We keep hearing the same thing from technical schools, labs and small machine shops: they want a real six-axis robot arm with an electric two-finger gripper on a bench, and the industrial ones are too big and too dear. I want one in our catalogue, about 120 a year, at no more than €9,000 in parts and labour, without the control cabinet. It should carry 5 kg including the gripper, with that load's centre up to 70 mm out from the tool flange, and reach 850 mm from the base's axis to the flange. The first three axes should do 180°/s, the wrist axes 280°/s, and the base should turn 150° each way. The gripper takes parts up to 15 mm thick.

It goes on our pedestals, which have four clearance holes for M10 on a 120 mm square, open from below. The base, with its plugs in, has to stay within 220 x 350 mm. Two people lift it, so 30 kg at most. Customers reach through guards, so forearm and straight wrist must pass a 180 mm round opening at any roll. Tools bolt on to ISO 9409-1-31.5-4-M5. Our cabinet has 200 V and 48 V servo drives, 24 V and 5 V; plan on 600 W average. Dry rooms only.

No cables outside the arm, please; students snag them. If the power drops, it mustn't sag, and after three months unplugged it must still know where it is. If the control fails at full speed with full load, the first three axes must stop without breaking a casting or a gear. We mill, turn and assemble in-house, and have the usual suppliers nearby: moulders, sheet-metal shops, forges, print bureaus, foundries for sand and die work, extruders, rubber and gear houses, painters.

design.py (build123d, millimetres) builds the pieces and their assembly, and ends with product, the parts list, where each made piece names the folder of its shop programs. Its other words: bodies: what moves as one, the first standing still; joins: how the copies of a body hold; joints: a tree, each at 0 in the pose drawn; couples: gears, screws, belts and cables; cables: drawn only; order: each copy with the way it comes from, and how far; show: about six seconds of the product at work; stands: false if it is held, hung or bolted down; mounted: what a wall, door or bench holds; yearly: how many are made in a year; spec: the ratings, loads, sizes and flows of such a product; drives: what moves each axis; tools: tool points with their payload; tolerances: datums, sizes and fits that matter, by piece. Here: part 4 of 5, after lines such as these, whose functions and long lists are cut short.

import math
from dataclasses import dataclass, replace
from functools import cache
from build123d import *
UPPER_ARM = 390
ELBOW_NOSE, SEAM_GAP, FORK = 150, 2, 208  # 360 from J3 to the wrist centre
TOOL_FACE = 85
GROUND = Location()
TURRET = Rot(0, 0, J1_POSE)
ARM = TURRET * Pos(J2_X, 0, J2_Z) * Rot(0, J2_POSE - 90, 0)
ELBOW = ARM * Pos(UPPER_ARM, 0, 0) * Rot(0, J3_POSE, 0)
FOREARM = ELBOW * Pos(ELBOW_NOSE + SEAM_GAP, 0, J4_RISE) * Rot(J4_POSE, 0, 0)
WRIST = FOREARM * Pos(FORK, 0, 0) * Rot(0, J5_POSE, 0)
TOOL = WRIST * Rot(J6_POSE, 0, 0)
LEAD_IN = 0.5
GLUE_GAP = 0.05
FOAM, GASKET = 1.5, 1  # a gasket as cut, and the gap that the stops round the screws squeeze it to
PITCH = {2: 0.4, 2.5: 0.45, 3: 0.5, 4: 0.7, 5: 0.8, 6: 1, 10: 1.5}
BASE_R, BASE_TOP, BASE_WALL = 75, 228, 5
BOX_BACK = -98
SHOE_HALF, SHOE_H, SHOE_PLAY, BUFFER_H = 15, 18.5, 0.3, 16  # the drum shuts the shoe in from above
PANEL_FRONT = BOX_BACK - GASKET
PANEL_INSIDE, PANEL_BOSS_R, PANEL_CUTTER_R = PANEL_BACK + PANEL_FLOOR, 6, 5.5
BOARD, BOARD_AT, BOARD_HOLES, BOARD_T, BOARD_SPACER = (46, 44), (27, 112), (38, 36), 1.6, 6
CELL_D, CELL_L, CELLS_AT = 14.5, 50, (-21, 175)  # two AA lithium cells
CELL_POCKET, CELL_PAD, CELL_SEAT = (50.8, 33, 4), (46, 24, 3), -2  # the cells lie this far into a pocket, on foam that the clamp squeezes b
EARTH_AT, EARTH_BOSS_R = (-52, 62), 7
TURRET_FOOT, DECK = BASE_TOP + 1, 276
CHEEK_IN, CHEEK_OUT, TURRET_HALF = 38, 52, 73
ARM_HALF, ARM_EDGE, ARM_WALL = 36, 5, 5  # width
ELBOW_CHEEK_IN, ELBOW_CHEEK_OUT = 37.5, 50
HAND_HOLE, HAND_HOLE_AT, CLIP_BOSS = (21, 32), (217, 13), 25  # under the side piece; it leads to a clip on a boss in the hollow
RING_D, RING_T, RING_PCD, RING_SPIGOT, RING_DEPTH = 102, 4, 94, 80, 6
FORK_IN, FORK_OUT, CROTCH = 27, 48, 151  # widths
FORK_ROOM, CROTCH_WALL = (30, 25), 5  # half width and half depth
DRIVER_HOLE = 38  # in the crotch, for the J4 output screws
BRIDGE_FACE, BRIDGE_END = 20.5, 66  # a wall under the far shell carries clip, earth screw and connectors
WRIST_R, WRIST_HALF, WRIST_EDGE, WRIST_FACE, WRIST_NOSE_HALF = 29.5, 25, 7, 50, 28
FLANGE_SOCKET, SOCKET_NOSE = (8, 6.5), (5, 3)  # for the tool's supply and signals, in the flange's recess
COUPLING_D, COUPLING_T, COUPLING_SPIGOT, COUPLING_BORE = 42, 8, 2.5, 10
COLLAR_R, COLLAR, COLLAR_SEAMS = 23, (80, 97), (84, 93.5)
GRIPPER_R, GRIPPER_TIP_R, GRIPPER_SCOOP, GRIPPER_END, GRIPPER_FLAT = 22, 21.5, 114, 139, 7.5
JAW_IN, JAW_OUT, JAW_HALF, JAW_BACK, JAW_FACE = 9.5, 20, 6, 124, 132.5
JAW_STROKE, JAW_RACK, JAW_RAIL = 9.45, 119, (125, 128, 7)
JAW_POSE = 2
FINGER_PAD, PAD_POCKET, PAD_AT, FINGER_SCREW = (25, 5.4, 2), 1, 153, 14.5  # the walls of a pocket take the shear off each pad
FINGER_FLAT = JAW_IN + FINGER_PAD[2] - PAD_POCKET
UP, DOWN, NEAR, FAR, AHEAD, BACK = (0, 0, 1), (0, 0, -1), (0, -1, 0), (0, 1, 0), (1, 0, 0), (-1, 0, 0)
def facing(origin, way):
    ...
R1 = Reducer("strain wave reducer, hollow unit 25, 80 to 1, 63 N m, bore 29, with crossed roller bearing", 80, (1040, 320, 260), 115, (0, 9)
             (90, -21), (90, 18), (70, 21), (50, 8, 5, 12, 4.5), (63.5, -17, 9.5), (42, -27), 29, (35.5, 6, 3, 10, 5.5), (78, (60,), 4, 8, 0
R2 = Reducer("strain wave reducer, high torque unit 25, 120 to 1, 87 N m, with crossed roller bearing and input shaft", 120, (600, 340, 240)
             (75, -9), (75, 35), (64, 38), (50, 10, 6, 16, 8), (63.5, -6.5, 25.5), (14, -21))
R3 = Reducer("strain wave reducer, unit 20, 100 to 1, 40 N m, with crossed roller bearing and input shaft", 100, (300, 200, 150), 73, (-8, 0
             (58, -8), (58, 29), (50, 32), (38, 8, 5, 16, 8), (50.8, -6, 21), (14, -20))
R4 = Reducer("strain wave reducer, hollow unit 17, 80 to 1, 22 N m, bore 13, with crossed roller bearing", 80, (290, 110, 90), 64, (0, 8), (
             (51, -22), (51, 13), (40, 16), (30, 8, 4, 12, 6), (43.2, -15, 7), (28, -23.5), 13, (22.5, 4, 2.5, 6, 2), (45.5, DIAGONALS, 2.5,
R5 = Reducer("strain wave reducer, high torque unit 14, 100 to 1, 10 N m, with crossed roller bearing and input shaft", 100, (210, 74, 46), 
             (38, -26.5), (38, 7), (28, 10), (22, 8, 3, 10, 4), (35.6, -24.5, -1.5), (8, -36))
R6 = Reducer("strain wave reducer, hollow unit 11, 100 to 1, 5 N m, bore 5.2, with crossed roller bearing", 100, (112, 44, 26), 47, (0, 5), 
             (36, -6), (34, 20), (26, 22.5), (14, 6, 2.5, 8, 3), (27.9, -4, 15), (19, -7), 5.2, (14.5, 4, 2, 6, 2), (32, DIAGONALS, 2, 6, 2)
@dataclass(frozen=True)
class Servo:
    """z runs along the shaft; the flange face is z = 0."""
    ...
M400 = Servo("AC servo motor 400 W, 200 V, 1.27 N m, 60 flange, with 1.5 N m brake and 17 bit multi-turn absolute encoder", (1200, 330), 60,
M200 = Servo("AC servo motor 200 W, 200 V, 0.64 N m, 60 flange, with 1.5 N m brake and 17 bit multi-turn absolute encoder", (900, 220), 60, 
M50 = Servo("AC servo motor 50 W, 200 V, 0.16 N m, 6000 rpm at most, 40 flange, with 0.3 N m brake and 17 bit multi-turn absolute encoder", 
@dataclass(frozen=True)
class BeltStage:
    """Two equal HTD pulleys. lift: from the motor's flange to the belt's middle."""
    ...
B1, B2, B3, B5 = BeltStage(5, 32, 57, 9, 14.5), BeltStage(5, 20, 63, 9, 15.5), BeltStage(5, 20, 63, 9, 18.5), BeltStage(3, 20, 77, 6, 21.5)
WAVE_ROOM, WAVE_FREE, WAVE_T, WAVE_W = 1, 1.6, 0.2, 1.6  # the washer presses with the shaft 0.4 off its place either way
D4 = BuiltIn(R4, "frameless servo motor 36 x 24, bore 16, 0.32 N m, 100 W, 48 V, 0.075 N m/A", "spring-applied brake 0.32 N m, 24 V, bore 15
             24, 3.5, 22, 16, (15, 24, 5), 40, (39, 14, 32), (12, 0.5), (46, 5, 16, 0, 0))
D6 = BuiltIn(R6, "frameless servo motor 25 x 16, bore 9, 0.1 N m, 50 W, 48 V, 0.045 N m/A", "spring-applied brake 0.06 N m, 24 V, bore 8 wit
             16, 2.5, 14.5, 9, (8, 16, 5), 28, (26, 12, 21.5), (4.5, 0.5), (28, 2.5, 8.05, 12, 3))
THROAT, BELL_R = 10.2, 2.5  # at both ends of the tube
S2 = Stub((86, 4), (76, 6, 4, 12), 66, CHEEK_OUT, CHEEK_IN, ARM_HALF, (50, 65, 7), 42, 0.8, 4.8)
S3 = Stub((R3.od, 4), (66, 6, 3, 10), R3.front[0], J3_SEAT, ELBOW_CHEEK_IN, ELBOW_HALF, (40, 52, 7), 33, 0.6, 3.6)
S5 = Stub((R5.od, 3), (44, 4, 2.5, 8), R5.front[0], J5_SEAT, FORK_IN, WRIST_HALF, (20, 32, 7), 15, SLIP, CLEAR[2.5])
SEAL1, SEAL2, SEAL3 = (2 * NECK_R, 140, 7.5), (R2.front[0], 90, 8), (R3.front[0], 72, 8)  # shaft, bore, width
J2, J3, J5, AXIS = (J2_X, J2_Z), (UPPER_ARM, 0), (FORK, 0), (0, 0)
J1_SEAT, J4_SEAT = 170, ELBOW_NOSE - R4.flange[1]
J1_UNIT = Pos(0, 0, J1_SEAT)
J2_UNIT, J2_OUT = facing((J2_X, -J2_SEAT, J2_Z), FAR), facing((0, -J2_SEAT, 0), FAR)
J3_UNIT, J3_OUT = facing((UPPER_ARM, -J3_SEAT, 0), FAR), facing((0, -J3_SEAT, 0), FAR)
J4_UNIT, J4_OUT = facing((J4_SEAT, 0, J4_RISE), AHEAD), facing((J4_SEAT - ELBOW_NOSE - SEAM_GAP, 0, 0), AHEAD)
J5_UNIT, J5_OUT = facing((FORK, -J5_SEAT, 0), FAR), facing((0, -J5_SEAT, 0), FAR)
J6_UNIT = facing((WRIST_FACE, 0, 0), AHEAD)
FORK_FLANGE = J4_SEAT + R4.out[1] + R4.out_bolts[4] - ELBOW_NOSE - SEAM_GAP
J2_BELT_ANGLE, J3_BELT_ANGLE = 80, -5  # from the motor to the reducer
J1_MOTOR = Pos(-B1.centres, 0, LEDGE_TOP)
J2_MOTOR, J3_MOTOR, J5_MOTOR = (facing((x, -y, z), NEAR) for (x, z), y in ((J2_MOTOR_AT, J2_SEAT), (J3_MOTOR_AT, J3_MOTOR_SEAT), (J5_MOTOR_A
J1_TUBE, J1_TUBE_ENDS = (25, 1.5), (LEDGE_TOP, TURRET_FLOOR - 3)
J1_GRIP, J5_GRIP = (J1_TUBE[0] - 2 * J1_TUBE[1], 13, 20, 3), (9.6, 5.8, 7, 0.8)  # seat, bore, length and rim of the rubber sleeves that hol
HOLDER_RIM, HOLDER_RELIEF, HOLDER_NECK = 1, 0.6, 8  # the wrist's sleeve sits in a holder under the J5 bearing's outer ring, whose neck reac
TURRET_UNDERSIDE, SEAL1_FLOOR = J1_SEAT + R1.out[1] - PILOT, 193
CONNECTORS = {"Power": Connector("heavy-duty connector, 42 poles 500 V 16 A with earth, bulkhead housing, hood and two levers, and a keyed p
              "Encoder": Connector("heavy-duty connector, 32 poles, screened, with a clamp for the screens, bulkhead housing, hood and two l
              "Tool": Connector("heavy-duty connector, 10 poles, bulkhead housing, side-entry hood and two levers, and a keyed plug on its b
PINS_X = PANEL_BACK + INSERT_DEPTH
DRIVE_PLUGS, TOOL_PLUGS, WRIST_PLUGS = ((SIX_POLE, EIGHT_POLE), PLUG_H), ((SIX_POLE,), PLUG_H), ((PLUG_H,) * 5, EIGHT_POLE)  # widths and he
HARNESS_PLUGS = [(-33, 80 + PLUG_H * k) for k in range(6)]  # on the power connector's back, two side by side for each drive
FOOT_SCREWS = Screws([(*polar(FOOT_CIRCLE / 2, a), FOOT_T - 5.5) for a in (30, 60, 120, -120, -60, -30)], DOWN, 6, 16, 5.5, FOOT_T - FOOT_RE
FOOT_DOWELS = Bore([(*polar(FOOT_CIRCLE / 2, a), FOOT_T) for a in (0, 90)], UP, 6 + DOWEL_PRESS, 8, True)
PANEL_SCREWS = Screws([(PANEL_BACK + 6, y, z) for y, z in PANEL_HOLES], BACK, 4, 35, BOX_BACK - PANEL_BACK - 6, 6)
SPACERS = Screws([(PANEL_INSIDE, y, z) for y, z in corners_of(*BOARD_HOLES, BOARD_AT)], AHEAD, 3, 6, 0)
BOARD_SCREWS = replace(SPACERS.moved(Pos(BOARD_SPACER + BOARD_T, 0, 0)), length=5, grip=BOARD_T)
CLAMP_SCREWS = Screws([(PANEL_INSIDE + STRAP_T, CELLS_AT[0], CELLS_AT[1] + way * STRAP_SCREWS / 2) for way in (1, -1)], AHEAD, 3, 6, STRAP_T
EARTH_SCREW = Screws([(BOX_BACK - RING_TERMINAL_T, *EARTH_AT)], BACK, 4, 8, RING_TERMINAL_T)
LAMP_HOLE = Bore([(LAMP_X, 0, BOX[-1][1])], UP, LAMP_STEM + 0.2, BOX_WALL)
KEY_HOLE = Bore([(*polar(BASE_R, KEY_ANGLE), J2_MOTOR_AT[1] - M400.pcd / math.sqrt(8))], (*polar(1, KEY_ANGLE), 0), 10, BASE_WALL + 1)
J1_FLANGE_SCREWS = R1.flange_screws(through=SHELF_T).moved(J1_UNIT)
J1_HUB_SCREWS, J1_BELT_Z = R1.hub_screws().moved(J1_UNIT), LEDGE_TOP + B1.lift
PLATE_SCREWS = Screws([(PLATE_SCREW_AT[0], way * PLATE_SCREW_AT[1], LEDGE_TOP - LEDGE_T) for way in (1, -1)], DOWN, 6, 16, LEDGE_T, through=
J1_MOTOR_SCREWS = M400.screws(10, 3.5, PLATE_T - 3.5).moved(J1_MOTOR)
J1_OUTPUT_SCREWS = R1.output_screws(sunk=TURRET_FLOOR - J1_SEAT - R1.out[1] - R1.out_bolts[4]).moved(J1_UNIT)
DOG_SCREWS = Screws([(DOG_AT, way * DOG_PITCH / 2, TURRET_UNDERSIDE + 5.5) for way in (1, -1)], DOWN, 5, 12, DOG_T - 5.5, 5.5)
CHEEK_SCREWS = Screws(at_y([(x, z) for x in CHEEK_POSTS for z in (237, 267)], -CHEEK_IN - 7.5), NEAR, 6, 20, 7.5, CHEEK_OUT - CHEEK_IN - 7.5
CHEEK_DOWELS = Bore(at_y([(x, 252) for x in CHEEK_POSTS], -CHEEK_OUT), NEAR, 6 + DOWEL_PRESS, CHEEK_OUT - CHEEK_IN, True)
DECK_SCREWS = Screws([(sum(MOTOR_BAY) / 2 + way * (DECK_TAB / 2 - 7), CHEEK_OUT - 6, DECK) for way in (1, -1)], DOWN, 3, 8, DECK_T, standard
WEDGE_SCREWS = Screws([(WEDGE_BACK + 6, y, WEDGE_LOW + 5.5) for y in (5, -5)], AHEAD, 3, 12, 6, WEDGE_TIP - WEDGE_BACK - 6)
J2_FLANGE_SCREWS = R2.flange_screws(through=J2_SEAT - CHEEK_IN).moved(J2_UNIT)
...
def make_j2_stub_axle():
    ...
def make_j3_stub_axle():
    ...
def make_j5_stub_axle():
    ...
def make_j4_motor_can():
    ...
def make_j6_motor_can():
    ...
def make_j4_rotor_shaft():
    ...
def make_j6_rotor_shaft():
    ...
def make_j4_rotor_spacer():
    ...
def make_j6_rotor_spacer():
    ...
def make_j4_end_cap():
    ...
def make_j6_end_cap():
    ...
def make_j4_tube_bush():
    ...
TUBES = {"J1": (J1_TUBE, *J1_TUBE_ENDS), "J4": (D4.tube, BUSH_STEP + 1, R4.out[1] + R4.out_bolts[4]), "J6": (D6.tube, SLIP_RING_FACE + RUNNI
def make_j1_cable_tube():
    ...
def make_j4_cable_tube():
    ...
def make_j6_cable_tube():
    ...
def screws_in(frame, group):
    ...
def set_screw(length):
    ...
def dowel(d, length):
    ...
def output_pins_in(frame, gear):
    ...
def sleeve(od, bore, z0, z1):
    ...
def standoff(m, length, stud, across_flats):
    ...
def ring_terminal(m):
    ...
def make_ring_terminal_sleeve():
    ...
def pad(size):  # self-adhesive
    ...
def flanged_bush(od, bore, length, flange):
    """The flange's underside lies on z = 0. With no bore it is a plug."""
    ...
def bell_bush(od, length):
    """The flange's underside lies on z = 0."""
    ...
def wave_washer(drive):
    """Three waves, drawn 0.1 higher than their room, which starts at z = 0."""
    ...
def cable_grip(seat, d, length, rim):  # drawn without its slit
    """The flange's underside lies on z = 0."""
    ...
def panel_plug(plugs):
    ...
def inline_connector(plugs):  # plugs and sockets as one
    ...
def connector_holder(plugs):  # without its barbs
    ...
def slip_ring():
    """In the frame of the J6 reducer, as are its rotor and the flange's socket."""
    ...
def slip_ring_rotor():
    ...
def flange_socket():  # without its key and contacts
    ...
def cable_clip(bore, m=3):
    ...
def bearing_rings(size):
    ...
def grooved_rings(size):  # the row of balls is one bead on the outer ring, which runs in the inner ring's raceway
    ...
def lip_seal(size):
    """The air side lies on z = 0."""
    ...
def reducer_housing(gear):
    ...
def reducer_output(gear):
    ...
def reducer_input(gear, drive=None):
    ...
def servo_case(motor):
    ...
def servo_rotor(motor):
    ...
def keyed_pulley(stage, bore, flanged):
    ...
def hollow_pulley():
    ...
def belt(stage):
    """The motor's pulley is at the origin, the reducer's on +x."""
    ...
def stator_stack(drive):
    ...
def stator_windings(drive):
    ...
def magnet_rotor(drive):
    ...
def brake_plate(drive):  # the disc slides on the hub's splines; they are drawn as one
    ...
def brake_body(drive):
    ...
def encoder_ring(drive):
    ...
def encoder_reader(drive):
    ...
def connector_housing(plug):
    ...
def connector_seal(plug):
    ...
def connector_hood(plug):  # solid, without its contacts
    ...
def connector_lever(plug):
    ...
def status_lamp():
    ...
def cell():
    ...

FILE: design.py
def gripper_body():  # solid, without its motor and pinion
    floor, (x0, x1, rail), socket = TOOL_FACE + COUPLING_T, JAW_RAIL, WRIST_FACE + R6.out[1] + FLANGE_SOCKET[1]
    plug = [(socket - SOCKET_NOSE[1] + 0.3, 0), (socket - SOCKET_NOSE[1] + 0.3, SOCKET_NOSE[0] / 2), (socket + 0.3, SOCKET_NOSE[0] / 2), (socket + 0.3, FLANGE_SOCKET[0] / 2), (floor, FLANGE_SOCKET[0] / 2)]
    with BuildPart() as body:
        with BuildSketch():  # its plug mates with the flange's socket as the collar goes home
            Polygon(*plug, (floor, COUPLING_D / 2), (COLLAR[0] + LEAD_IN, COUPLING_D / 2), (COLLAR[0], COUPLING_D / 2 + LEAD_IN), (COLLAR[0], COLLAR_R), (COLLAR[1], COLLAR_R), (COLLAR[1], GRIPPER_R),
                    (GRIPPER_END, GRIPPER_TIP_R), (GRIPPER_END, 0), align=None)
        revolve(axis=Axis.X)
        with BuildSketch(Plane.XZ):
            Polygon((GRIPPER_SCOOP, COLLAR_R), (GRIPPER_SCOOP + 2, GRIPPER_R - 5.5), (GRIPPER_END, GRIPPER_FLAT), (GRIPPER_END, COLLAR_R), align=None)
            mirror(about=Plane.XZ)
        extrude(amount=COLLAR_R, both=True, mode=Mode.SUBTRACT)
        with Locations([facing((x, 0, 0), AHEAD) for x in COLLAR_SEAMS]):
            add(sleeve(2 * COLLAR_R + 2, 2 * COLLAR_R - 0.8, -0.3, 0.3), mode=Mode.SUBTRACT)
        add(rounded_room((floor + 0.5, floor + 12), (-COLLAR_R - 2, -15), (-7, 7), 1.5))  # cover of its terminals
        with Locations([facing((floor + 9, -COLLAR_R - 2, z), NEAR) for z in (4, -4)]):
            Cylinder(1.5, 2)
        bored(GRIPPER_PIN.moved(J6_UNIT))
        passed(*[screws.moved(J6_UNIT) for screws in GRIPPER_SCREWS])
        block((JAW_RACK - 0.1, GRIPPER_END), (-JAW_OUT, JAW_OUT), (-JAW_HALF - 0.05, JAW_HALF + 0.05), Mode.SUBTRACT)
        block((x0 - 0.05, x1 + 0.05), (-JAW_OUT, JAW_OUT), (-rail - 0.05, rail + 0.05), Mode.SUBTRACT)
    return body.part


def gripper_jaw():
    x0, x1, rail = JAW_RAIL
    with BuildPart() as jaw:
        block((JAW_BACK, GRIPPER_END), (JAW_IN, JAW_OUT), (-JAW_HALF, JAW_HALF))
        extrude(Plane.YZ.offset(JAW_FACE) * finger_section(0.03), amount=GRIPPER_END - JAW_FACE, mode=Mode.SUBTRACT)
        block((x0, x1), (JAW_IN, JAW_OUT), (-rail, rail))
        block((JAW_RACK, JAW_BACK), (JAW_IN, JAW_OUT), (0.5, JAW_HALF))
        block((JAW_RACK, JAW_BACK - 0.45), (-JAW_IN, JAW_IN), (0.5, JAW_HALF))
        tapped(FINGER_SCREWS)
    return jaw.part


# ================================================================ places
@dataclass(frozen=True)
class BeltDrive:
    """A servo and its belt in a link. angle: from the motor to the reducer; turn: puts the motor's plug or lead on the cable's side."""
    frame: Location
    motor: Servo
    at: Location
    stage: BeltStage
    angle: float
    turn: float
    set_screw: float

    @property
    def belt(self):
        return self.frame * self.at * Rot(0, 0, self.angle) * Pos(0, 0, self.stage.lift)

    @property
    def case(self):
        return self.frame * self.at * Rot(0, 0, self.turn)

    @property
    def driver(self):
        return self.belt * Rot(0, 0, 180 / self.stage.teeth)

    @property
    def rotor(self):
        return self.driver * Pos(0, 0, -self.stage.lift)

    @property
    def driven(self):
        return self.belt * Pos(self.stage.centres, 0, 0)

    def pulley(self, flanged=False):
        return keyed_pulley(self.stage, self.motor.shaft[0], flanged)

    @property
    def screw_place(self):
        return facing((0, self.motor.shaft[0] / 2 + self.set_screw, 0), FAR)


DRIVE1 = BeltDrive(GROUND, M400, J1_MOTOR, B1, 0, 0, 5)
DRIVE2 = BeltDrive(TURRET, M400, J2_MOTOR, B2, J2_BELT_ANGLE, 0, 5)
DRIVE3 = BeltDrive(ARM, M200, J3_MOTOR, B3, J3_BELT_ANGLE, 180, 5)
DRIVE5 = BeltDrive(FOREARM, M50, J5_MOTOR, B5, 0, 180, 3)
AT_J4, AT_J6, AT_FLANGE = ELBOW * J4_UNIT, WRIST * J6_UNIT, TOOL * J6_UNIT
OVER = Rot(180, 0, 0)  # forearm and gripper are alike on both sides
BOARD_PLACE = Location(Plane((PANEL_INSIDE + BOARD_SPACER, *BOARD_AT), x_dir=FAR, z_dir=AHEAD))
CLAMP_PLACE = Location(Plane((PANEL_INSIDE, *CELLS_AT), x_dir=UP, z_dir=AHEAD))
CELL_PLACES = [CLAMP_PLACE * facing((way * CELL_D / 2, 0, CELL_SEAT + CELL_D / 2), FAR) for way in (1, -1)]
EARTH_PLACE = Location(Plane((BOX_BACK, *EARTH_AT), x_dir=FAR, z_dir=BACK))
POWER, ENCODER, TOOL_PLUG = CONNECTORS.values()
BOTH_ENDS = (Location(), Rot(0, 0, 180))
JAWS = [frame * Pos(0, -JAW_POSE, 0) for frame in (TOOL, TOOL * OVER)]
INLINE = {"J3": (TURRET * J3_INLINE, DRIVE_PLUGS), "J4": (ARM * J4_INLINE, DRIVE_PLUGS), "wrist": (FOREARM * WRIST_INLINE, WRIST_PLUGS)}
LINK_EARTHS = {"turret": (TURRET, TURRET_EARTH, TURRET_EARTH_SCREW), "upper arm": (ARM, ARM_EARTH, ARM_EARTH_SCREW), "elbow": (ELBOW, ELBOW_EARTH, ELBOW_EARTH_SCREW), "forearm": (FOREARM, FORK_EARTH, FORK_EARTH_SCREW)}
GRIP_HOLDER_Y = WRIST_HALF - S5.bearing[2]
GRIP_HOLDER_PLACE = WRIST * facing((0, GRIP_HOLDER_Y, 0), FAR)


def on_side(y):
    """For a flat piece drawn in X and Z, from this y toward -Y."""
    return Location(across(y))


def bearing_place(stub):
    return facing((0, stub.link, 0), NEAR)


def both(holes):
    return holes, holes.mirrored()


def pins_in(frame, holes, length, sunk):
    return [frame * place * dowel(round(holes.d), length) for place in holes.places(sunk)]


if __name__ == "__main__":
    assembly = Compound(children=[
        Location() * make_base(),  # Base-1
        Location() * make_foot_plate(),  # Foot plate-1
        *screws_in(GROUND, FOOT_SCREWS),  # Foot screw
        *pins_in(GROUND, FOOT_DOWELS, 16, FOOT_DOWELS.depth),  # Foot dowel
        Location(Plane.YZ.offset(PANEL_FRONT)) * make_panel_gasket(),  # Panel gasket-1
        Location() * make_connector_panel(),  # Connector panel-1
        *screws_in(GROUND, PANEL_SCREWS),  # Panel screw
        POWER.place * connector_housing(POWER),  # Power socket-1
        POWER.place * connector_seal(POWER),  # Power socket seal-1
        POWER.place * connector_hood(POWER),  # Power hood-1
        *[POWER.place * end * connector_lever(POWER) for end in BOTH_ENDS],  # Power lever
        ENCODER.place * connector_housing(ENCODER),  # Encoder socket-1
        ENCODER.place * connector_seal(ENCODER),  # Encoder socket seal-1
        ENCODER.place * connector_hood(ENCODER),  # Encoder hood-1
        *[ENCODER.place * end * connector_lever(ENCODER) for end in BOTH_ENDS],  # Encoder lever
        TOOL_PLUG.place * connector_housing(TOOL_PLUG),  # Tool socket-1
        TOOL_PLUG.place * connector_seal(TOOL_PLUG),  # Tool socket seal-1
        TOOL_PLUG.place * connector_hood(TOOL_PLUG),  # Tool hood-1
        *[TOOL_PLUG.place * end * connector_lever(TOOL_PLUG) for end in BOTH_ENDS],  # Tool lever
        *[one for plug in CONNECTORS.values() for one in screws_in(plug.place, plug.screws())],  # Socket screw
        *[Pos(PINS_X, y, z) * panel_plug(DRIVE_PLUGS) for y, z in HARNESS_PLUGS],  # Harness plug
        Pos(PINS_X, *TOOL_PLUG.at) * panel_plug(TOOL_PLUGS),  # Tool plug-1
        Pos(LAMP_HOLE.points[0]) * status_lamp(),  # Status lamp-1
        *[place * standoff(3, BOARD_SPACER, SPACERS.length, 5.5) for place in SPACERS.places()],  # Board spacer
        BOARD_PLACE * make_backup_board(),  # Backup board-1
        *screws_in(GROUND, BOARD_SCREWS),  # Board screw
        CLAMP_PLACE * Pos(0, 0, -CELL_POCKET[2]) * Rot(0, 0, 90) * pad(CELL_PAD),  # Cell pad-1
        *[place * cell() for place in CELL_PLACES],  # Backup cell
        CLAMP_PLACE * make_battery_clamp(),  # Battery clamp-1
        *screws_in(GROUND, CLAMP_SCREWS),  # Battery clamp screw
        EARTH_PLACE * ring_terminal(EARTH_SCREW.m),  # Earth terminal-1
        EARTH_PLACE * make_ring_terminal_sleeve(),  # Earth terminal sleeve-1
        *screws_in(GROUND, EARTH_SCREW),  # Earth screw
        KEY_HOLE.places()[0] * flanged_bush(KEY_HOLE.d + 0.6, 0, BASE_WALL, KEY_HOLE.d + 3),  # Base plug-1

        J1_UNIT * reducer_housing(R1),  # J1 reducer housing-1
        TURRET * J1_UNIT * reducer_output(R1),  # J1 reducer output-1
        J1_UNIT * reducer_input(R1),  # J1 wave generator-1
        *screws_in(GROUND, J1_FLANGE_SCREWS),  # J1 flange screw
        Location() * make_j1_stop_shoe(),  # J1 stop shoe-1
        *[Pos(0, 0, J1_SEAT + BUFFER_H / 2) * side * make_j1_stop_buffer() for side in (GROUND, OVER)],  # J1 stop buffer
        Pos(0, 0, SEAL1_FLOOR + SEAL1[2]) * OVER * lip_seal(SEAL1),  # J1 lip seal-1
        DRIVE1.driven * hollow_pulley(),  # J1 hollow pulley-1
        *screws_in(GROUND, J1_HUB_SCREWS),  # J1 pulley screw
        Location() * make_j1_motor_plate(),  # J1 motor plate-1
        *screws_in(GROUND, PLATE_SCREWS),  # J1 plate screw
        DRIVE1.case * servo_case(M400),  # J1 motor-1
        DRIVE1.rotor * servo_rotor(M400),  # J1 motor rotor-1
        *screws_in(GROUND, J1_MOTOR_SCREWS),  # J1 motor screw
        DRIVE1.driver * DRIVE1.pulley(),  # J1 motor pulley-1
        DRIVE1.driver * DRIVE1.screw_place * set_screw(DRIVE1.set_screw),  # J1 set screw-1
        DRIVE1.belt * belt(B1),  # J1 belt-1
        CLIP_POST.places()[0] * standoff(CLIP_POST.m, CLIP_POST_L, CLIP_POST.length, 7),  # Clip post-1
        BASE_CLIP_PLACE * cable_clip(BASE_CLIP_BORE, CLIP_POST.m),  # Base cable clip-1
        *screws_in(GROUND, BASE_CLIP_SCREW),  # Base clip screw

        TURRET * make_turret_drum(),  # Turret drum-1
        TURRET * make_j1_cable_tube(),  # J1 cable tube-1
        TURRET * Pos(0, 0, J1_TUBE_ENDS[1]) * cable_grip(*J1_GRIP),  # J1 cable grip-1
        TURRET * facing((0, 0, J1_TUBE_ENDS[0]), DOWN) * flanged_bush(J1_TUBE[0] - 2 * J1_TUBE[1] - GLUE_GAP, 19, 10, J1_TUBE[0] + 2),  # J1 cable bush-1
        TURRET * make_j1_stop_dog(),  # J1 stop dog-1
        *screws_in(TURRET, DOG_SCREWS),  # J1 dog screw
        *screws_in(TURRET, J1_OUTPUT_SCREWS),  # J1 output screw
        *output_pins_in(TURRET * J1_UNIT, R1),  # J1 output pin
        TURRET * make_drive_cheek(),  # Drive cheek-1
        TURRET * make_support_cheek(),  # Support cheek-1
        *[one for side in both(CHEEK_DOWELS) for one in pins_in(TURRET, side, 20, 20)],  # Cheek dowel
        *[one for side in both(CHEEK_SCREWS) for one in screws_in(TURRET, side)],  # Cheek screw
        TURRET * Pos(0, 0, DECK) * make_deck_plate(),  # Deck plate-1
        *screws_in(TURRET, DECK_SCREWS),  # Deck screw
        TURRET * make_j2_back_buffer(),  # J2 back buffer-1
        TURRET * make_j2_front_buffer(),  # J2 front buffer-1
        *[one for group in J2_BUFFER_SCREWS for one in screws_in(TURRET, group)],  # J2 buffer screw
        TURRET * make_pointer_wedge(),  # Pointer wedge-1
        *screws_in(TURRET, WEDGE_SCREWS),  # Wedge screw
        TURRET * make_shoulder_cover(),  # Shoulder cover-1
        TURRET * make_far_shoulder_cover(),  # Far shoulder cover-1
        *[TURRET * place * sleeve(INSERT_D, 3, -INSERT_L, 0) for place in SHOULDER_COVER_SCREWS.places(SHOULDER_COVER_SCREWS.grip)],  # Cover insert
        *screws_in(TURRET, SHOULDER_COVER_SCREWS),  # Shoulder cover screw
        *screws_in(TURRET, FAR_COVER_SCREWS),  # Far cover screw
        TURRET * clip_place(TURRET_CLIP, CHEEK_OUT) * cable_clip(TURRET_CLIP[1]),  # Turret cable clip-1
        *screws_in(TURRET, TURRET_CLIP_SCREW),  # Turret clip screw

        DRIVE2.case * servo_case(M400),  # J2 motor-1
        DRIVE2.rotor * servo_rotor(M400),  # J2 motor rotor-1
        *screws_in(TURRET, J2_MOTOR_SCREWS),  # J2 motor screw
        DRIVE2.driver * DRIVE2.pulley(),  # J2 motor pulley-1
        DRIVE2.driven * DRIVE2.pulley(flanged=True),  # J2 reducer pulley-1
        *[place * DRIVE2.screw_place * set_screw(DRIVE2.set_screw) for place in (DRIVE2.driver, DRIVE2.driven)],  # J2 set screw
        DRIVE2.belt * belt(B2),  # J2 belt-1
        TURRET * J2_UNIT * reducer_housing(R2),  # J2 reducer housing-1
        ARM * J2_OUT * reducer_output(R2),  # J2 reducer output-1
        TURRET * J2_UNIT * Rot(0, 0, -J2_BELT_ANGLE) * reducer_input(R2),  # J2 wave generator-1
        *screws_in(TURRET, J2_FLANGE_SCREWS),  # J2 flange screw
        *screws_in(ARM, J2_OUTPUT_SCREWS),  # J2 output screw
        *output_pins_in(ARM * J2_OUT, R2),  # J2 output pin
        ARM * facing((0, -ARM_HALF, 0), FAR) * lip_seal(SEAL2),  # J2 lip seal-1

        ARM * bearing_place(S2) * grooved_rings(S2.bearing)[0],  # J2 bearing outer ring-1
        ARM * bearing_place(S2) * grooved_rings(S2.bearing)[1],  # J2 bearing inner ring-1
        TURRET * S2.place(J2) * make_j2_stub_axle(),  # J2 stub axle-1
        *screws_in(TURRET, J2_STUB_SCREWS),  # J2 stub screw

        ARM * make_upper_arm(),  # Upper arm-1
        ARM * make_side_piece(),  # Side piece-1
        *pins_in(ARM, ARM_DOWELS, 12, ARM_DOWELS.depth),  # Side piece dowel
        *screws_in(ARM, TOE_SCREWS),  # Side piece screw
        *screws_in(ARM, CROTCH_SCREWS),  # Side piece long screw
        *[ARM * on_side(y) * make_elbow_gasket() for y in (-ELBOW_CHEEK_OUT, ELBOW_CHEEK_OUT + FOAM)],  # Elbow gasket
        ARM * make_elbow_cover(),  # Elbow cover-1
        ARM * make_far_elbow_cover(),  # Far elbow cover-1
        *[one for side in both(ELBOW_COVER_SCREWS) for one in screws_in(ARM, side)],  # Elbow cover screw
        ARM * clip_place(ARM_CLIP, ELBOW_CHEEK_OUT) * cable_clip(ARM_CLIP[1]),  # Arm cable clip-1
        *screws_in(ARM, ARM_CLIP_SCREW),  # Arm clip screw
        ARM * clip_place(HOLLOW_CLIP, CLIP_BOSS, NEAR) * cable_clip(HOLLOW_CLIP[1]),  # Hollow cable clip-1
        *screws_in(ARM, HOLLOW_CLIP_SCREW),  # Hollow clip screw
        TURRET * clip_place(J3_LEAD_CLIP, STUB_FACE) * cable_clip(J3_LEAD_CLIP[1]),  # Lead cable clip-1
        ARM * clip_place(J4_LEAD_CLIP, ELBOW_CHEEK_OUT + LEAD_SPACER) * cable_clip(J4_LEAD_CLIP[1]),  # Lead cable clip-2
        ARM * J4_LEAD_CLIP_SCREW.places(J4_LEAD_CLIP_SCREW.grip)[0] * sleeve(7, 3.2, 0, LEAD_SPACER),  # Lead clip spacer-1
        *screws_in(TURRET, J3_LEAD_CLIP_SCREW),  # J3 lead clip screw
        *screws_in(ARM, J4_LEAD_CLIP_SCREW),  # J4 lead clip screw
        ARM * make_j3_back_buffer(),  # J3 back buffer-1
        ARM * make_j3_front_buffer(),  # J3 front buffer-1
        *[one for group in J3_BUFFER_SCREWS for one in screws_in(ARM, group)],  # J3 buffer screw
        *[frame * place * ring_terminal(group.m) for frame, place, group in LINK_EARTHS.values()],  # Link earth terminal
        *[one for frame, _, group in LINK_EARTHS.values() for one in screws_in(frame, group)],  # Link earth screw
        *[INLINE[joint][0] * inline_connector(DRIVE_PLUGS) for joint in ("J3", "J4")],  # Motor connector
        *[INLINE[joint][0] * connector_holder(DRIVE_PLUGS) for joint in ("J3", "J4")],  # Motor connector holder
        FOREARM * WRIST_INLINE * inline_connector(WRIST_PLUGS),  # Wrist connector-1
        FOREARM * WRIST_INLINE * connector_holder(WRIST_PLUGS),  # Wrist connector holder-1
        *[one for place, plugs in INLINE.values() for one in screws_in(place, holder_screws(plugs))],  # Holder screw

        DRIVE3.case * servo_case(M200),  # J3 motor-1
        DRIVE3.rotor * servo_rotor(M200),  # J3 motor rotor-1
        *screws_in(ARM, J3_MOTOR_SCREWS),  # J3 motor screw
        DRIVE3.driver * DRIVE3.pulley(),  # J3 motor pulley-1
        DRIVE3.driven * DRIVE3.pulley(flanged=True),  # J3 reducer pulley-1
        *[place * DRIVE3.screw_place * set_screw(DRIVE3.set_screw) for place in (DRIVE3.driver, DRIVE3.driven)],  # J3 set screw
        DRIVE3.belt * belt(B3),  # J3 belt-1
        ARM * J3_UNIT * reducer_housing(R3),  # J3 reducer housing-1
        ELBOW * J3_OUT * reducer_output(R3),  # J3 reducer output-1
        ARM * J3_UNIT * Rot(0, 0, -J3_BELT_ANGLE) * reducer_input(R3),  # J3 wave generator-1
        *screws_in(ARM, J3_FLANGE_SCREWS),  # J3 flange screw
        *screws_in(ELBOW, J3_OUTPUT_SCREWS),  # J3 output screw
        *output_pins_in(ELBOW * J3_OUT, R3),  # J3 output pin
        ELBOW * bearing_place(S3) * grooved_rings(S3.bearing)[0],  # J3 bearing outer ring-1
        ELBOW * bearing_place(S3) * grooved_rings(S3.bearing)[1],  # J3 bearing inner ring-1
        ARM * S3.place(J3) * make_j3_stub_axle(),  # J3 stub axle-1
        *screws_in(ARM, J3_STUB_SCREWS),  # J3 stub screw
        ARM * facing((UPPER_ARM, S3.seat + S3.flange[1], 0), FAR) * flanged_bush(S3.bore - GLUE_GAP, S3.bore - 1.6, 21, S3.bore + 8),  # J3 cable bush-1

        ELBOW * make_elbow_housing(),  # Elbow housing-1
        ELBOW * ELBOW_POST_THREAD.places()[0] * standoff(3, ELBOW_POST, POST_STUD, 5.5),  # Elbow clip post-1
        ELBOW * clip_place(ELBOW_CLIP, J3_WEB[1] + ELBOW_POST) * cable_clip(ELBOW_CLIP[1]),  # Elbow cable clip-1
        *screws_in(ELBOW, ELBOW_CLIP_SCREW),  # Elbow clip screw
        ELBOW * RING_PLACE * make_elbow_ring(),  # Elbow ring-1
        *screws_in(ELBOW * RING_PLACE, RING_SCREWS),  # Elbow ring screw
        ELBOW * RING_PLACE * Pos(0, 0, -RING_T) * lip_seal(SEAL3),  # J3 lip seal-1
        AT_J4 * reducer_housing(R4),  # J4 reducer housing-1
        FOREARM * J4_OUT * reducer_output(R4),  # J4 reducer output-1
        AT_J4 * reducer_input(R4, D4),  # J4 wave generator-1
        *screws_in(ELBOW, J4_FLANGE_SCREWS),  # J4 flange screw
        AT_J4 * make_j4_rotor_shaft(),  # J4 rotor shaft-1
        *screws_in(AT_J4, R4.hub_screws()),  # J4 shaft screw
        AT_J4 * magnet_rotor(D4),  # J4 rotor-1
        AT_J4 * stator_stack(D4),  # J4 stator-1
        AT_J4 * stator_windings(D4),  # J4 stator windings-1
        AT_J4 * make_j4_motor_can(),  # J4 motor can-1
        *screws_in(AT_J4, R4.back_screws()),  # J4 can screw
        AT_J4 * Pos(0, 0, D4.bearing_front) * OVER * grooved_rings(D4.bearing)[0],  # J4 bearing outer ring-1
        AT_J4 * Pos(0, 0, D4.bearing_front) * OVER * grooved_rings(D4.bearing)[1],  # J4 bearing inner ring-1
        AT_J4 * Pos(0, 0, D4.bearing_back - WAVE_ROOM) * wave_washer(D4),  # J4 wave washer-1
        *[AT_J4 * Pos(0, 0, z) * make_j4_rotor_spacer() for z in D4.spacer_backs],  # J4 rotor spacer
        AT_J4 * brake_body(D4),  # J4 brake-1
        AT_J4 * brake_plate(D4),  # J4 brake disc-1
        AT_J4 * encoder_reader(D4),  # J4 encoder-1
        AT_J4 * encoder_ring(D4),  # J4 encoder ring-1
        AT_J4 * make_j4_end_cap(),  # J4 end cap-1
        AT_J4 * make_j4_tube_bush(),  # J4 tube bush-1
        *screws_in(AT_J4, D4.brake_screws()),  # J4 brake screw

        FOREARM * make_forearm_fork(),  # Forearm fork-1
        FOREARM * J4_OUT * make_j4_cable_tube(),  # J4 cable tube-1
        FOREARM * facing((FORK_FLANGE, 0, 0), AHEAD) * bell_bush(D4.tube[0] - 2 * D4.tube[1] - GLUE_GAP, 6),  # J4 cable bush-1
        FOREARM * NECK_POST_THREAD.places()[0] * standoff(3, NECK_POST, POST_STUD, 5.5),  # Neck clip post-1
        FOREARM * clip_place(NECK_CLIP, BRIDGE_FACE - NECK_POST, NEAR) * cable_clip(NECK_CLIP[1]),  # Neck cable clip-1
        *screws_in(FOREARM, NECK_CLIP_SCREW),  # Neck clip screw
        *screws_in(FOREARM, J4_OUTPUT_SCREWS),  # J4 output screw
        *output_pins_in(FOREARM * J4_OUT, R4),  # J4 output pin
        FOREARM * facing((CROTCH, 0, 0), AHEAD) * flanged_bush(DRIVER_HOLE + 1.6, 0, CROTCH_WALL, DRIVER_HOLE + 5),  # Fork plug-1
        *[frame * make_forearm_shell() for frame in (FOREARM, FOREARM * OVER)],  # Forearm shell
        *[one for frame in (FOREARM, FOREARM * OVER) for one in screws_in(frame, SHELL_SCREWS)],  # Shell screw
        *[frame * on_side(-FORK_OUT) * make_wrist_gasket() for frame in (FOREARM, FOREARM * OVER)],  # Wrist gasket
        *[frame * make_wrist_cover() for frame in (FOREARM, FOREARM * OVER)],  # Wrist cover
        *[one for frame in (FOREARM, FOREARM * OVER) for one in screws_in(frame, WRIST_COVER_SCREWS)],  # Wrist cover screw
        FOREARM * clip_place(FORK_CLIP, FORK_OUT) * cable_clip(FORK_CLIP[1]),  # Fork cable clip-1
        *screws_in(FOREARM, FORK_CLIP_SCREW),  # Fork clip screw

        DRIVE5.case * servo_case(M50),  # J5 motor-1
        DRIVE5.rotor * servo_rotor(M50),  # J5 motor rotor-1
        *screws_in(FOREARM, J5_MOTOR_SCREWS),  # J5 motor screw
        DRIVE5.driver * DRIVE5.pulley(),  # J5 motor pulley-1
        DRIVE5.driven * DRIVE5.pulley(flanged=True),  # J5 reducer pulley-1
        *[place * DRIVE5.screw_place * set_screw(DRIVE5.set_screw) for place in (DRIVE5.driver, DRIVE5.driven)],  # J5 set screw
        DRIVE5.belt * belt(B5),  # J5 belt-1
        FOREARM * J5_UNIT * reducer_housing(R5),  # J5 reducer housing-1
        WRIST * J5_OUT * reducer_output(R5),  # J5 reducer output-1
        FOREARM * J5_UNIT * reducer_input(R5),  # J5 wave generator-1
        *screws_in(FOREARM, J5_FLANGE_SCREWS),  # J5 flange screw
        *screws_in(WRIST, J5_OUTPUT_SCREWS),  # J5 output screw
        *output_pins_in(WRIST * J5_OUT, R5),  # J5 output pin
        WRIST * bearing_place(S5) * bearing_rings(S5.bearing)[0],  # J5 bearing outer ring-1
        WRIST * bearing_place(S5) * bearing_rings(S5.bearing)[1],  # J5 bearing inner ring-1
        FOREARM * S5.place(J5) * make_j5_stub_axle(),  # J5 stub axle-1
        *screws_in(FOREARM, J5_STUB_SCREWS),  # J5 stub screw
        FOREARM * facing((FORK, S5.seat + S5.flange[1], 0), FAR) * flanged_bush(S5.bore - GLUE_GAP, S5.bore - 1.6, 18, S5.bore + 7),  # J5 cable bush-1

        WRIST * make_wrist_body(),  # Wrist body-1
        GRIP_HOLDER_PLACE * make_j5_grip_holder(),  # J5 grip holder-1
        GRIP_HOLDER_PLACE * Pos(0, 0, HOLDER_NECK) * cable_grip(*J5_GRIP),  # J5 cable grip-1
        WRIST * WRIST_EARTH * ring_terminal(WRIST_EARTH_SCREW.m),  # Wrist earth terminal-1
        *screws_in(WRIST, WRIST_EARTH_SCREW),  # Wrist earth screw
        AT_J6 * reducer_housing(R6),  # J6 reducer housing-1
        AT_FLANGE * reducer_output(R6),  # J6 reducer output-1
        AT_J6 * reducer_input(R6, D6),  # J6 wave generator-1
        AT_J6 * make_black_ring(),  # Black ring-1
        *screws_in(AT_J6, J6_FLANGE_SCREWS),  # J6 flange screw
        AT_J6 * make_j6_rotor_shaft(),  # J6 rotor shaft-1
        *screws_in(AT_J6, R6.hub_screws()),  # J6 shaft screw
        AT_J6 * magnet_rotor(D6),  # J6 rotor-1
        AT_J6 * stator_stack(D6),  # J6 stator-1
        AT_J6 * stator_windings(D6),  # J6 stator windings-1
        AT_J6 * make_j6_motor_can(),  # J6 motor can-1
        *screws_in(AT_J6, R6.back_screws()),  # J6 can screw
        AT_J6 * Pos(0, 0, D6.bearing_front) * OVER * grooved_rings(D6.bearing)[0],  # J6 bearing outer ring-1
        AT_J6 * Pos(0, 0, D6.bearing_front) * OVER * grooved_rings(D6.bearing)[1],  # J6 bearing inner ring-1
        AT_J6 * Pos(0, 0, D6.bearing_back - WAVE_ROOM) * wave_washer(D6),  # J6 wave washer-1
        *[AT_J6 * Pos(0, 0, z) * make_j6_rotor_spacer() for z in D6.spacer_backs],  # J6 rotor spacer
        AT_J6 * brake_body(D6),  # J6 brake-1
        AT_J6 * brake_plate(D6),  # J6 brake disc-1
        AT_J6 * encoder_reader(D6),  # J6 encoder-1
        AT_J6 * encoder_ring(D6),  # J6 encoder ring-1
        AT_J6 * make_j6_end_cap(),  # J6 end cap-1
        AT_J6 * slip_ring(),  # J6 slip ring-1
        AT_FLANGE * slip_ring_rotor(),  # J6 slip ring rotor-1
        *screws_in(AT_J6, D6.brake_screws()),  # J6 brake screw

        AT_FLANGE * make_tool_flange(),  # Tool flange-1
        AT_FLANGE * make_j6_cable_tube(),  # J6 cable tube-1
        AT_FLANGE * flange_socket(),  # Flange socket-1
        *screws_in(AT_FLANGE, R6.output_screws()),  # J6 output screw
        *output_pins_in(AT_FLANGE, R6),  # J6 output pin
        *pins_in(AT_FLANGE, FLANGE_PIN, 20, FLANGE_PIN.depth - 0.5),  # Flange pin
        AT_FLANGE * make_gripper_coupling(),  # Gripper coupling-1
        *screws_in(AT_FLANGE, COUPLING_SCREWS),  # Coupling screw
        TOOL * gripper_body(),  # Gripper-1
        *[one for side in GRIPPER_SCREWS for one in screws_in(AT_FLANGE, side)],  # Gripper screw
        *[frame * gripper_jaw() for frame in JAWS],  # Gripper jaw
        *[frame * make_finger() for frame in JAWS],  # Finger
        *[frame * on_side(FINGER_FLAT + PAD_POCKET) * make_finger_pad() for frame in JAWS],  # Finger pad
        *[one for frame in JAWS for one in screws_in(frame, FINGER_SCREWS)],  # Finger screw
    ])


# ================================================================ parts list
def point(frame, *p):
    return [round(v, 3) + 0.0 for v in (frame * Pos(*p)).position] if p else point(frame, 0, 0, 0)


def heading(frame, way):
    return [round(v, 6) + 0.0 for v in (Location((0, 0, 0), frame.orientation) * Pos(way)).position]


def threads(*groups):
    return [{"male": False, "d": g.m, "pitch": PITCH[g.m], "from": point(at), "to": point(at, 0, 0, -g.thread)} for g in groups for at in g.places(g.grip)]


def made(name, material, finish, **more):
    return {name: {"folder": name.lower().replace(" ", "_"), "material": material, "finish": finish, **more}}


def bought(name, sold_as, material, finish, grams, **more):
    return {name: {"bought": sold_as, "material": material, "finish": finish, "grams": grams, **more}}


def reducer_parts(joint, gear):
    housing, output, wave = gear.grams
    return {**bought(f"{joint} reducer housing", gear.name, "steel", "steel", housing, threads=threads(gear.back_screws()) if gear.back_bolts else []),
            **bought(f"{joint} reducer output", gear.name, "steel", "ground steel", output, threads=threads(gear.output_screws())),
            **bought(f"{joint} wave generator", gear.name, "steel", "ground steel", wave, threads=threads(gear.hub_screws()) if gear.bore else []),
            **bought(f"{joint} output pin", "slotted spring pin ISO 8752 {} x {}, heavy duty".format(*gear.out_bolts[2:4]), "spring steel", "blackened steel", round(gear.out_bolts[2] ** 2 * gear.out_bolts[3] / 270, 1))}


def belt_drive_parts(joint, drive):
    motor, stage, bore = drive.motor, drive.stage, drive.motor.shaft[0]
    profile = f"HTD {stage.pitch}M"
    pulley, grams = f"timing pulley {profile}, {stage.teeth} teeth, {stage.width} mm belt, bore {bore}, keyway", round(stage.r ** 2 * stage.width / 130)
    tapped_hole = [{"male": False, "d": 3, "pitch": PITCH[3], "from": [0, bore / 2, 0], "to": [0, round(stage.r - 0.55 * stage.pitch, 1), 0]}]
    return {**bought(f"{joint} motor", motor.name, "aluminium", "black paint", motor.grams[0], threads=threads(motor.screws(8, 0))),
            **bought(f"{joint} motor rotor", motor.name, "steel", "ground steel", motor.grams[1]),
            **bought(f"{joint} motor pulley", f"{pulley}, no flanges", "aluminium 6061", "aluminium", grams, threads=tapped_hole),
            **({} if drive is DRIVE1 else bought(f"{joint} reducer pulley", f"{pulley}, two flanges", "aluminium 6061", "aluminium", grams, threads=tapped_hole)),
            **bought(f"{joint} belt", f"timing belt {profile}, {stage.width} wide, endless, {stage.belt_teeth * stage.pitch} long, {stage.belt_teeth} teeth", "rubber", "black rubber", round(stage.belt_teeth * stage.pitch ** 2 * stage.width / 1500), flexible=True),
            f"{joint} set screw": {"bought": f"ISO4026 M3x{drive.set_screw}"}}


def built_in_parts(joint, drive, bearing):
    stack, windings, rotor, brake, disc, reader, ring = drive.grams
    encoder = f"hollow 17 bit multi-turn absolute encoder, bore {drive.bearing[0]} with a flat, 5 V, with flying lead"
    return {**bought(f"{joint} stator", drive.motor_name, "electrical steel", "steel", stack), **bought(f"{joint} stator windings", drive.motor_name, "copper", "copper", windings),
            **bought(f"{joint} rotor", drive.motor_name, "steel", "nickel", rotor),
            **bought(f"{joint} brake", drive.brake_name, "steel", "zinc steel", brake), **bought(f"{joint} brake disc", drive.brake_name, "steel", "steel", disc),
            **bought(f"{joint} encoder", encoder, "FR4", "green plastic", reader), **bought(f"{joint} encoder ring", encoder, "steel", "steel", ring),
            **made(f"{joint} motor can", "aluminium 6061-T6", "aluminium"), **made(f"{joint} end cap", "aluminium 6061-T6", "aluminium"), **made(f"{joint} rotor shaft", "steel C45", "steel"),
            **made(f"{joint} rotor spacer", "aluminium 6061-T6", "aluminium"),
            **bought(f"{joint} wave washer", f"wave washer for a {drive.bearing[1]} mm bearing bore, {WAVE_T} thick, {WAVE_FREE} free height", "spring steel", "blackened steel", round(drive.bearing[1] / 140, 2), flexible=True),
            f"{joint} bearing outer ring": {"bought": bearing}, f"{joint} bearing inner ring": {"bought": bearing}}


def thin_bearing_parts(joint, stub, rating, grams):
    name = "thin section bearing {} x {} x {}, radial, ".format(*stub.bearing) + rating
    return {**bought(f"{joint} bearing outer ring", name, "bearing steel", "ground steel", grams[0]), **bought(f"{joint} bearing inner ring", name, "bearing steel", "ground steel", grams[1])}


def connector_parts(name, plug):
    size = plug.length * plug.width
    return {**bought(f"{name} socket", plug.name, "aluminium", HOOD_COLOUR, round(size / 25)), **bought(f"{name} socket seal", plug.name, "rubber NBR", "black rubber", 3),
            **bought(f"{name} hood", plug.name, "aluminium", HOOD_COLOUR, round(size / 18)), **bought(f"{name} lever", plug.name, "PC", "#2a8fe0 plastic", 5)}


def standoff_part(name, m, length, stud, across_flats, grams):
    return bought(name, f"brass hexagon spacer M{m} x {length} with {stud} mm stud, {across_flats} across flats", "brass", "brass", grams,
                  threads=[{"male": True, "d": m, "pitch": PITCH[m], "from": [0, 0, -1.5 * PITCH[m]], "to": [0, 0, -stud]},
                           {"male": False, "d": m, "pitch": PITCH[m], "from": [0, 0, length], "to": [0, 0, length - min(8, length - 1)]}])


WHITE, BLACK, HOOD_COLOUR, GRIPPER_COLOUR = "white paint", "black paint", "#404866 paint", "#66667e paint"
CAST, BAR = "aluminium A356", "aluminium 6061-T6"
TERMINAL = "crimp ring terminal M4, blue, 1.5-2.5 mm2"
GRIPPER = "parallel gripper, servo motor with rack and pinion, 24 V 0.6 A, 140 N, 19 stroke, with encoder, holding brake and 5 pole plug"
SLIP_RING_NAME = "capsule slip ring 8 x 9.5, 6 ways, 1 A, gold contacts"
MOTOR_CONNECTOR = "2 keyed wire-to-wire connectors, 6 and 8 poles, 600 V 12.5 A, in a screw-on holder"
WRIST_CONNECTOR = "5 keyed wire-to-wire connectors, 8 poles, 600 V 12.5 A, in a screw-on holder"
# Each name's screws: one entry a set, with the body that they move with and the frame that they are drawn in.
# Black cap screws are class 12.9, button heads 10.9 and stainless ones A2-70. All but those of plastic covers carry a locking patch, as do the set screws
SCREWED = {
    "Foot screw": [("base", GROUND, FOOT_SCREWS)], "Panel screw": [("base", GROUND, PANEL_SCREWS)], "Socket screw": [("base", plug.place, plug.screws()) for plug in CONNECTORS.values()],
    "Board screw": [("base", GROUND, BOARD_SCREWS)], "Battery clamp screw": [("base", GROUND, CLAMP_SCREWS)],
    "Earth screw": [("base", GROUND, EARTH_SCREW)], "Base clip screw": [("base", GROUND, BASE_CLIP_SCREW)],
    "J1 flange screw": [("base", GROUND, J1_FLANGE_SCREWS)], "J1 pulley screw": [("J1 input", GROUND, J1_HUB_SCREWS)], "J1 plate screw": [("base", GROUND, PLATE_SCREWS)],
    "J1 motor screw": [("base", GROUND, J1_MOTOR_SCREWS)], "J1 dog screw": [("turret", TURRET, DOG_SCREWS)], "J1 output screw": [("turret", TURRET, J1_OUTPUT_SCREWS)],
    "Cheek screw": [("turret", TURRET, side) for side in both(CHEEK_SCREWS)], "Deck screw": [("turret", TURRET, DECK_SCREWS)], "Wedge screw": [("turret", TURRET, WEDGE_SCREWS)],
    "Shoulder cover screw": [("turret", TURRET, SHOULDER_COVER_SCREWS)], "Far cover screw": [("turret", TURRET, FAR_COVER_SCREWS)], "Turret clip screw": [("turret", TURRET, TURRET_CLIP_SCREW)],
    "J2 motor screw": [("turret", TURRET, J2_MOTOR_SCREWS)], "J2 flange screw": [("turret", TURRET, J2_FLANGE_SCREWS)], "J2 stub screw": [("turret", TURRET, J2_STUB_SCREWS)],
    "J2 output screw": [("upper arm", ARM, J2_OUTPUT_SCREWS)], "Side piece screw": [("upper arm", ARM, TOE_SCREWS)], "Side piece long screw": [("upper arm", ARM, CROTCH_SCREWS)],
    "Elbow cover screw": [("upper arm", ARM, side) for side in both(ELBOW_COVER_SCREWS)], "Arm clip screw": [("upper arm", ARM, ARM_CLIP_SCREW)],
    "J3 motor screw": [("upper arm", ARM, J3_MOTOR_SCREWS)], "J3 flange screw": [("upper arm", ARM, J3_FLANGE_SCREWS)], "J3 stub screw": [("upper arm", ARM, J3_STUB_SCREWS)],
    "J3 output screw": [("elbow", ELBOW, J3_OUTPUT_SCREWS)], "Elbow ring screw": [("elbow", ELBOW * RING_PLACE, RING_SCREWS)], "J4 flange screw": [("elbow", ELBOW, J4_FLANGE_SCREWS)],
    "J4 can screw": [("elbow", AT_J4, R4.back_screws())], "J4 brake screw": [("elbow", AT_J4, D4.brake_screws())], "J4 shaft screw": [("J4 rotor", AT_J4, R4.hub_screws())],
    "J4 output screw": [("forearm", FOREARM, J4_OUTPUT_SCREWS)], "Shell screw": [("forearm", frame, SHELL_SCREWS) for frame in (FOREARM, FOREARM * OVER)],
    "Wrist cover screw": [("forearm", frame, WRIST_COVER_SCREWS) for frame in (FOREARM, FOREARM * OVER)], "Fork clip screw": [("forearm", FOREARM, FORK_CLIP_SCREW)],
    "J5 motor screw": [("forearm", FOREARM, J5_MOTOR_SCREWS)], "J5 flange screw": [("forearm", FOREARM, J5_FLANGE_SCREWS)], "J5 stub screw": [("forearm", FOREARM, J5_STUB_SCREWS)],
    "J5 output screw": [("wrist", WRIST, J5_OUTPUT_SCREWS)], "J6 flange screw": [("wrist", AT_J6, J6_FLANGE_SCREWS)], "J6 can screw": [("wrist", AT_J6, R6.back_screws())],
    "J6 brake screw": [("wrist", AT_J6, D6.brake_screws())], "J6 shaft screw": [("J6 rotor", AT_J6, R6.hub_screws())],
    "J6 output screw": [("flange", AT_FLANGE, R6.output_screws())], "Coupling screw": [("flange", AT_FLANGE, COUPLING_SCREWS)], "Gripper screw": [("flange", AT_FLANGE, side) for side in GRIPPER_SCREWS],
    "J2 buffer screw": [("turret", TURRET, group) for group in J2_BUFFER_SCREWS], "J3 buffer screw": [("upper arm", ARM, group) for group in J3_BUFFER_SCREWS],
    "J3 lead clip screw": [("turret", TURRET, J3_LEAD_CLIP_SCREW)], "J4 lead clip screw": [("upper arm", ARM, J4_LEAD_CLIP_SCREW)], "Hollow clip screw": [("upper arm", ARM, HOLLOW_CLIP_SCREW)],
    "Elbow clip screw": [("elbow", ELBOW, ELBOW_CLIP_SCREW)], "Neck clip screw": [("forearm", FOREARM, NECK_CLIP_SCREW)],

    "Holder screw": [("turret", TURRET, J3_HOLDER_SCREWS), ("upper arm", ARM, J4_HOLDER_SCREWS), ("forearm", FOREARM, WRIST_HOLDER_SCREWS)],
    "Link earth screw": [(body, frame, group) for body, (frame, _, group) in LINK_EARTHS.items()], "Wrist earth screw": [("wrist", WRIST, WRIST_EARTH_SCREW)],
    "Finger screw": [("jaw", JAWS[0], FINGER_SCREWS), ("other jaw", JAWS[1], FINGER_SCREWS)]}

PIECES = {
    **made("Base", CAST, WHITE), **made("Foot plate", BAR, WHITE), **made("Connector panel", BAR, BLACK), **made("Panel gasket", "foam", "black rubber"),
    **made("J1 motor plate", BAR, "aluminium"), **made("J1 stop dog", "alloy steel 42CrMo4", "blackened steel"), **made("J1 stop shoe", "alloy steel 42CrMo4", "blackened steel"),
    **made("J1 stop buffer", "TPU", "#c89028 plastic"),  # 60 Shore D
    **{name: part for joint, colour in (("J2", "black"), ("J3", "white")) for end in ("back", "front") for name, part in made(f"{joint} {end} buffer", "TPU", f"{colour} plastic").items()},  # 60 Shore D
    **made("J4 tube bush", "acetal (POM)", "grey plastic"), **made("J5 grip holder", BAR, "aluminium"), **made("Finger pad", "rubber NBR", "#c4c4d4 rubber"),
    **made("Battery clamp", "galvanised steel DX51D", "zinc steel"), **made("Backup board", "FR4", "green plastic"),
    **made("Turret drum", CAST, BLACK), **made("Drive cheek", CAST, BLACK), **made("Support cheek", CAST, BLACK), **made("Deck plate", "aluminium 5052-H32", BLACK), **made("Pointer wedge", BAR, BLACK),
    **made("Shoulder cover", "ABS", BLACK), **made("Far shoulder cover", "ABS", BLACK),
    **made("Upper arm", CAST, WHITE), **made("Side piece", CAST, WHITE), **made("Elbow cover", "ABS", BLACK), **made("Far elbow cover", "ABS", BLACK), **made("Elbow gasket", "foam", "black rubber"),
    **made("Elbow housing", CAST, WHITE), **made("Elbow ring", BAR, WHITE),
    **made("Forearm fork", CAST, WHITE), **made("Forearm shell", "ABS", WHITE), **made("Wrist cover", "ABS", BLACK), **made("Wrist gasket", "foam", "black rubber"),
    **made("Wrist body", CAST, WHITE), **made("Black ring", BAR, "black anodised"), **made("Tool flange", "aluminium 7075-T6", WHITE),
    **made("Gripper coupling", BAR, GRIPPER_COLOUR), **made("Finger", "aluminium 7075-T6", "aluminium"),
    **{name: part for joint in ("J2", "J3", "J5") for name, part in made(f"{joint} stub axle", "steel C45", "blackened steel").items()},
    **{name: part for joint in TUBES for name, part in made(f"{joint} cable tube", "stainless steel 304", "stainless steel").items()},
    **reducer_parts("J1", R1), **reducer_parts("J2", R2), **reducer_parts("J3", R3), **reducer_parts("J4", R4), **reducer_parts("J5", R5), **reducer_parts("J6", R6),
    **belt_drive_parts("J1", DRIVE1), **belt_drive_parts("J2", DRIVE2), **belt_drive_parts("J3", DRIVE3), **belt_drive_parts("J5", DRIVE5),
    **bought("J1 hollow pulley", "timing pulley HTD 5M, 32 teeth, 9 mm belt, bore 29, flange mounted", "aluminium 6061", "aluminium", 25),
    **built_in_parts("J4", D4, "BEARING 6802"), **built_in_parts("J6", D6, "BEARING 688"),
    **thin_bearing_parts("J2", S2, "6.1 kN", (30, 21)), **thin_bearing_parts("J3", S3, "3.4 kN", (19, 14)), "J5 bearing outer ring": {"bought": "BEARING 6804"}, "J5 bearing inner ring": {"bought": "BEARING 6804"},
    **{f"J{k} lip seal": {"bought": "rotary shaft seal {} x {} x {}, type A, nbr".format(*size), "material": "rubber", "finish": "black rubber", "grams": round(size[1] / 3)} for k, size in ((1, SEAL1), (2, SEAL2), (3, SEAL3))},
    **connector_parts("Power", POWER), **connector_parts("Encoder", ENCODER), **connector_parts("Tool", TOOL_PLUG),
    **bought("Status lamp", "LED signal lamp 24 V 20 mA, 27 x 36, for an 8 mm hole", "PC", "#c8c8d8 plastic", 6),
    **bought("Backup cell", "lithium thionyl chloride primary cell, size AA, 3.6 V 2.4 Ah, with lead and plug", "steel", "purple plastic", 18),
    **standoff_part("Board spacer", 3, BOARD_SPACER, SPACERS.length, 5.5, 1.4),
    **standoff_part("Clip post", CLIP_POST.m, CLIP_POST_L, CLIP_POST.length, 7, 17),
    **standoff_part("Elbow clip post", 3, ELBOW_POST, POST_STUD, 5.5, 1.4), **standoff_part("Neck clip post", 3, NECK_POST, POST_STUD, 5.5, 3.2),
    **{name: part for link, m, wire, grams in (("Link", 4, "1.5-2.5", 0.7), ("Wrist", 3, "0.5-1.5", 0.5))
       for name, part in bought(f"{link} earth terminal", f"crimp ring terminal M{m}, bare, {wire} mm2", "copper, tinned", "tin", grams).items()},
    **bought("Earth terminal", TERMINAL, "copper, tinned", "tin", 0.74), **bought("Earth terminal sleeve", TERMINAL, "pvc", "blue plastic", 0.09),
    **bought("Lead clip spacer", f"aluminium spacer sleeve 7 x 3.2 x {LEAD_SPACER}", "aluminium", "aluminium", 0.3),
    **bought("Cell pad", "self-adhesive foam tape, 3 thick, 24 x 46", "foam", "black rubber", 0.6),
    **{f"{name} cable clip": {"bought": f"nylon P-clip {bore} mm, 8 wide, black", "material": "PA6", "finish": "black plastic", "grams": 0.8, "flexible": True}
       for name, bore in (("Base", BASE_CLIP_BORE), ("Turret", TURRET_CLIP[1]), ("Arm", ARM_CLIP[1]), ("Fork", FORK_CLIP[1]),
                          ("Lead", J3_LEAD_CLIP[1]), ("Hollow", HOLLOW_CLIP[1]), ("Elbow", ELBOW_CLIP[1]), ("Neck", NECK_CLIP[1]))},
    **bought("J5 cable bush", "slit nylon cable bush 15 x 13.4 x 18", "PA6", "black plastic", 1), **bought("Fork plug", "ribbed rubber blanking plug for a 38 mm hole", "rubber", "white rubber", 9),
    **bought("J1 cable bush", "slit nylon cable bush 22 x 19 x 10", "PA6", "black plastic", 1.4), **bought("Base plug", "ribbed rubber blanking plug for a 10 mm hole", "rubber", "white rubber", 0.7),
    **{name: part for joint, size, grams in (("J1", J1_GRIP, 6), ("J5", J5_GRIP, 0.5))
       for name, part in bought(f"{joint} cable grip", "slit rubber cable sleeve with bell mouth, {:g} x {} x {}".format(*size), "rubber", "black rubber", grams).items()},
    **bought("J3 cable bush", "slit nylon cable bush 33 x 31.4 x 21", "PA6", "black plastic", 2.6), **bought("J4 cable bush", f"nylon cable bush with bell mouth, 11 x {THROAT} x 6", "PA6", "black plastic", 0.4),
    **bought("J6 slip ring", SLIP_RING_NAME, "PBT-GF30", "black plastic", 1), **bought("J6 slip ring rotor", SLIP_RING_NAME, "PBT-GF30", "black plastic", 0.5),
    **bought("Flange socket", "keyed round socket 8 mm, 5 poles, 3 A", "PBT-GF30", "black plastic", 0.8),
    **bought("Harness plug", POWER.name, "PA6", "black plastic", 4), **bought("Tool plug", TOOL_PLUG.name, "PA6", "black plastic", 2),
    **bought("Motor connector", MOTOR_CONNECTOR, "PA6", "black plastic", 7), **bought("Motor connector holder", MOTOR_CONNECTOR, "PA6", "black plastic", 1.5),
    **bought("Wrist connector", WRIST_CONNECTOR, "PA6", "black plastic", 18), **bought("Wrist connector holder", WRIST_CONNECTOR, "PA6", "black plastic", 2.7),
    **bought("Gripper", GRIPPER, "aluminium", GRIPPER_COLOUR, 190), **bought("Gripper jaw", GRIPPER, "steel", GRIPPER_COLOUR, 12, threads=threads(FINGER_SCREWS)),
    "Foot dowel": {"bought": "ISO2338 6x16"}, "Cheek dowel": {"bought": "ISO2338 6x20"}, "Side piece dowel": {"bought": "ISO2338 4x12"}, "Flange pin": {"bought": "ISO2338 5x20"},
    "Cover insert": {"bought": f"INSERT M3x{INSERT_L}"},
    **{name: {"bought": f"{sets[0][2].standard} M{sets[0][2].m}x{sets[0][2].length}", "finish": "stainless steel" if "cover" in name or "Shell" in name or "Side piece" in name or "ring" in name else "blackened steel"} for name, sets in SCREWED.items()}}


def copies(*names):
    """A name alone is its first copy; with a number, that many."""
    return [f"{name}-1" if isinstance(name, str) else f"{name[0]}-{k + 1}" for name in names for k in range(1 if isinstance(name, str) else name[1])]


def screw_copies(name, which):
    counts = [len(group.points) for _, _, group in SCREWED[name]]
    return [f"{name}-{k + 1}" for k in range(sum(counts[:which]), sum(counts[:which + 1]))]


def built_in_fixed(joint):
    return copies(*[f"{joint} {name}" for name in ("reducer housing", "stator", "stator windings", "motor can", "bearing outer ring", "wave washer", "brake", "encoder", "end cap")])
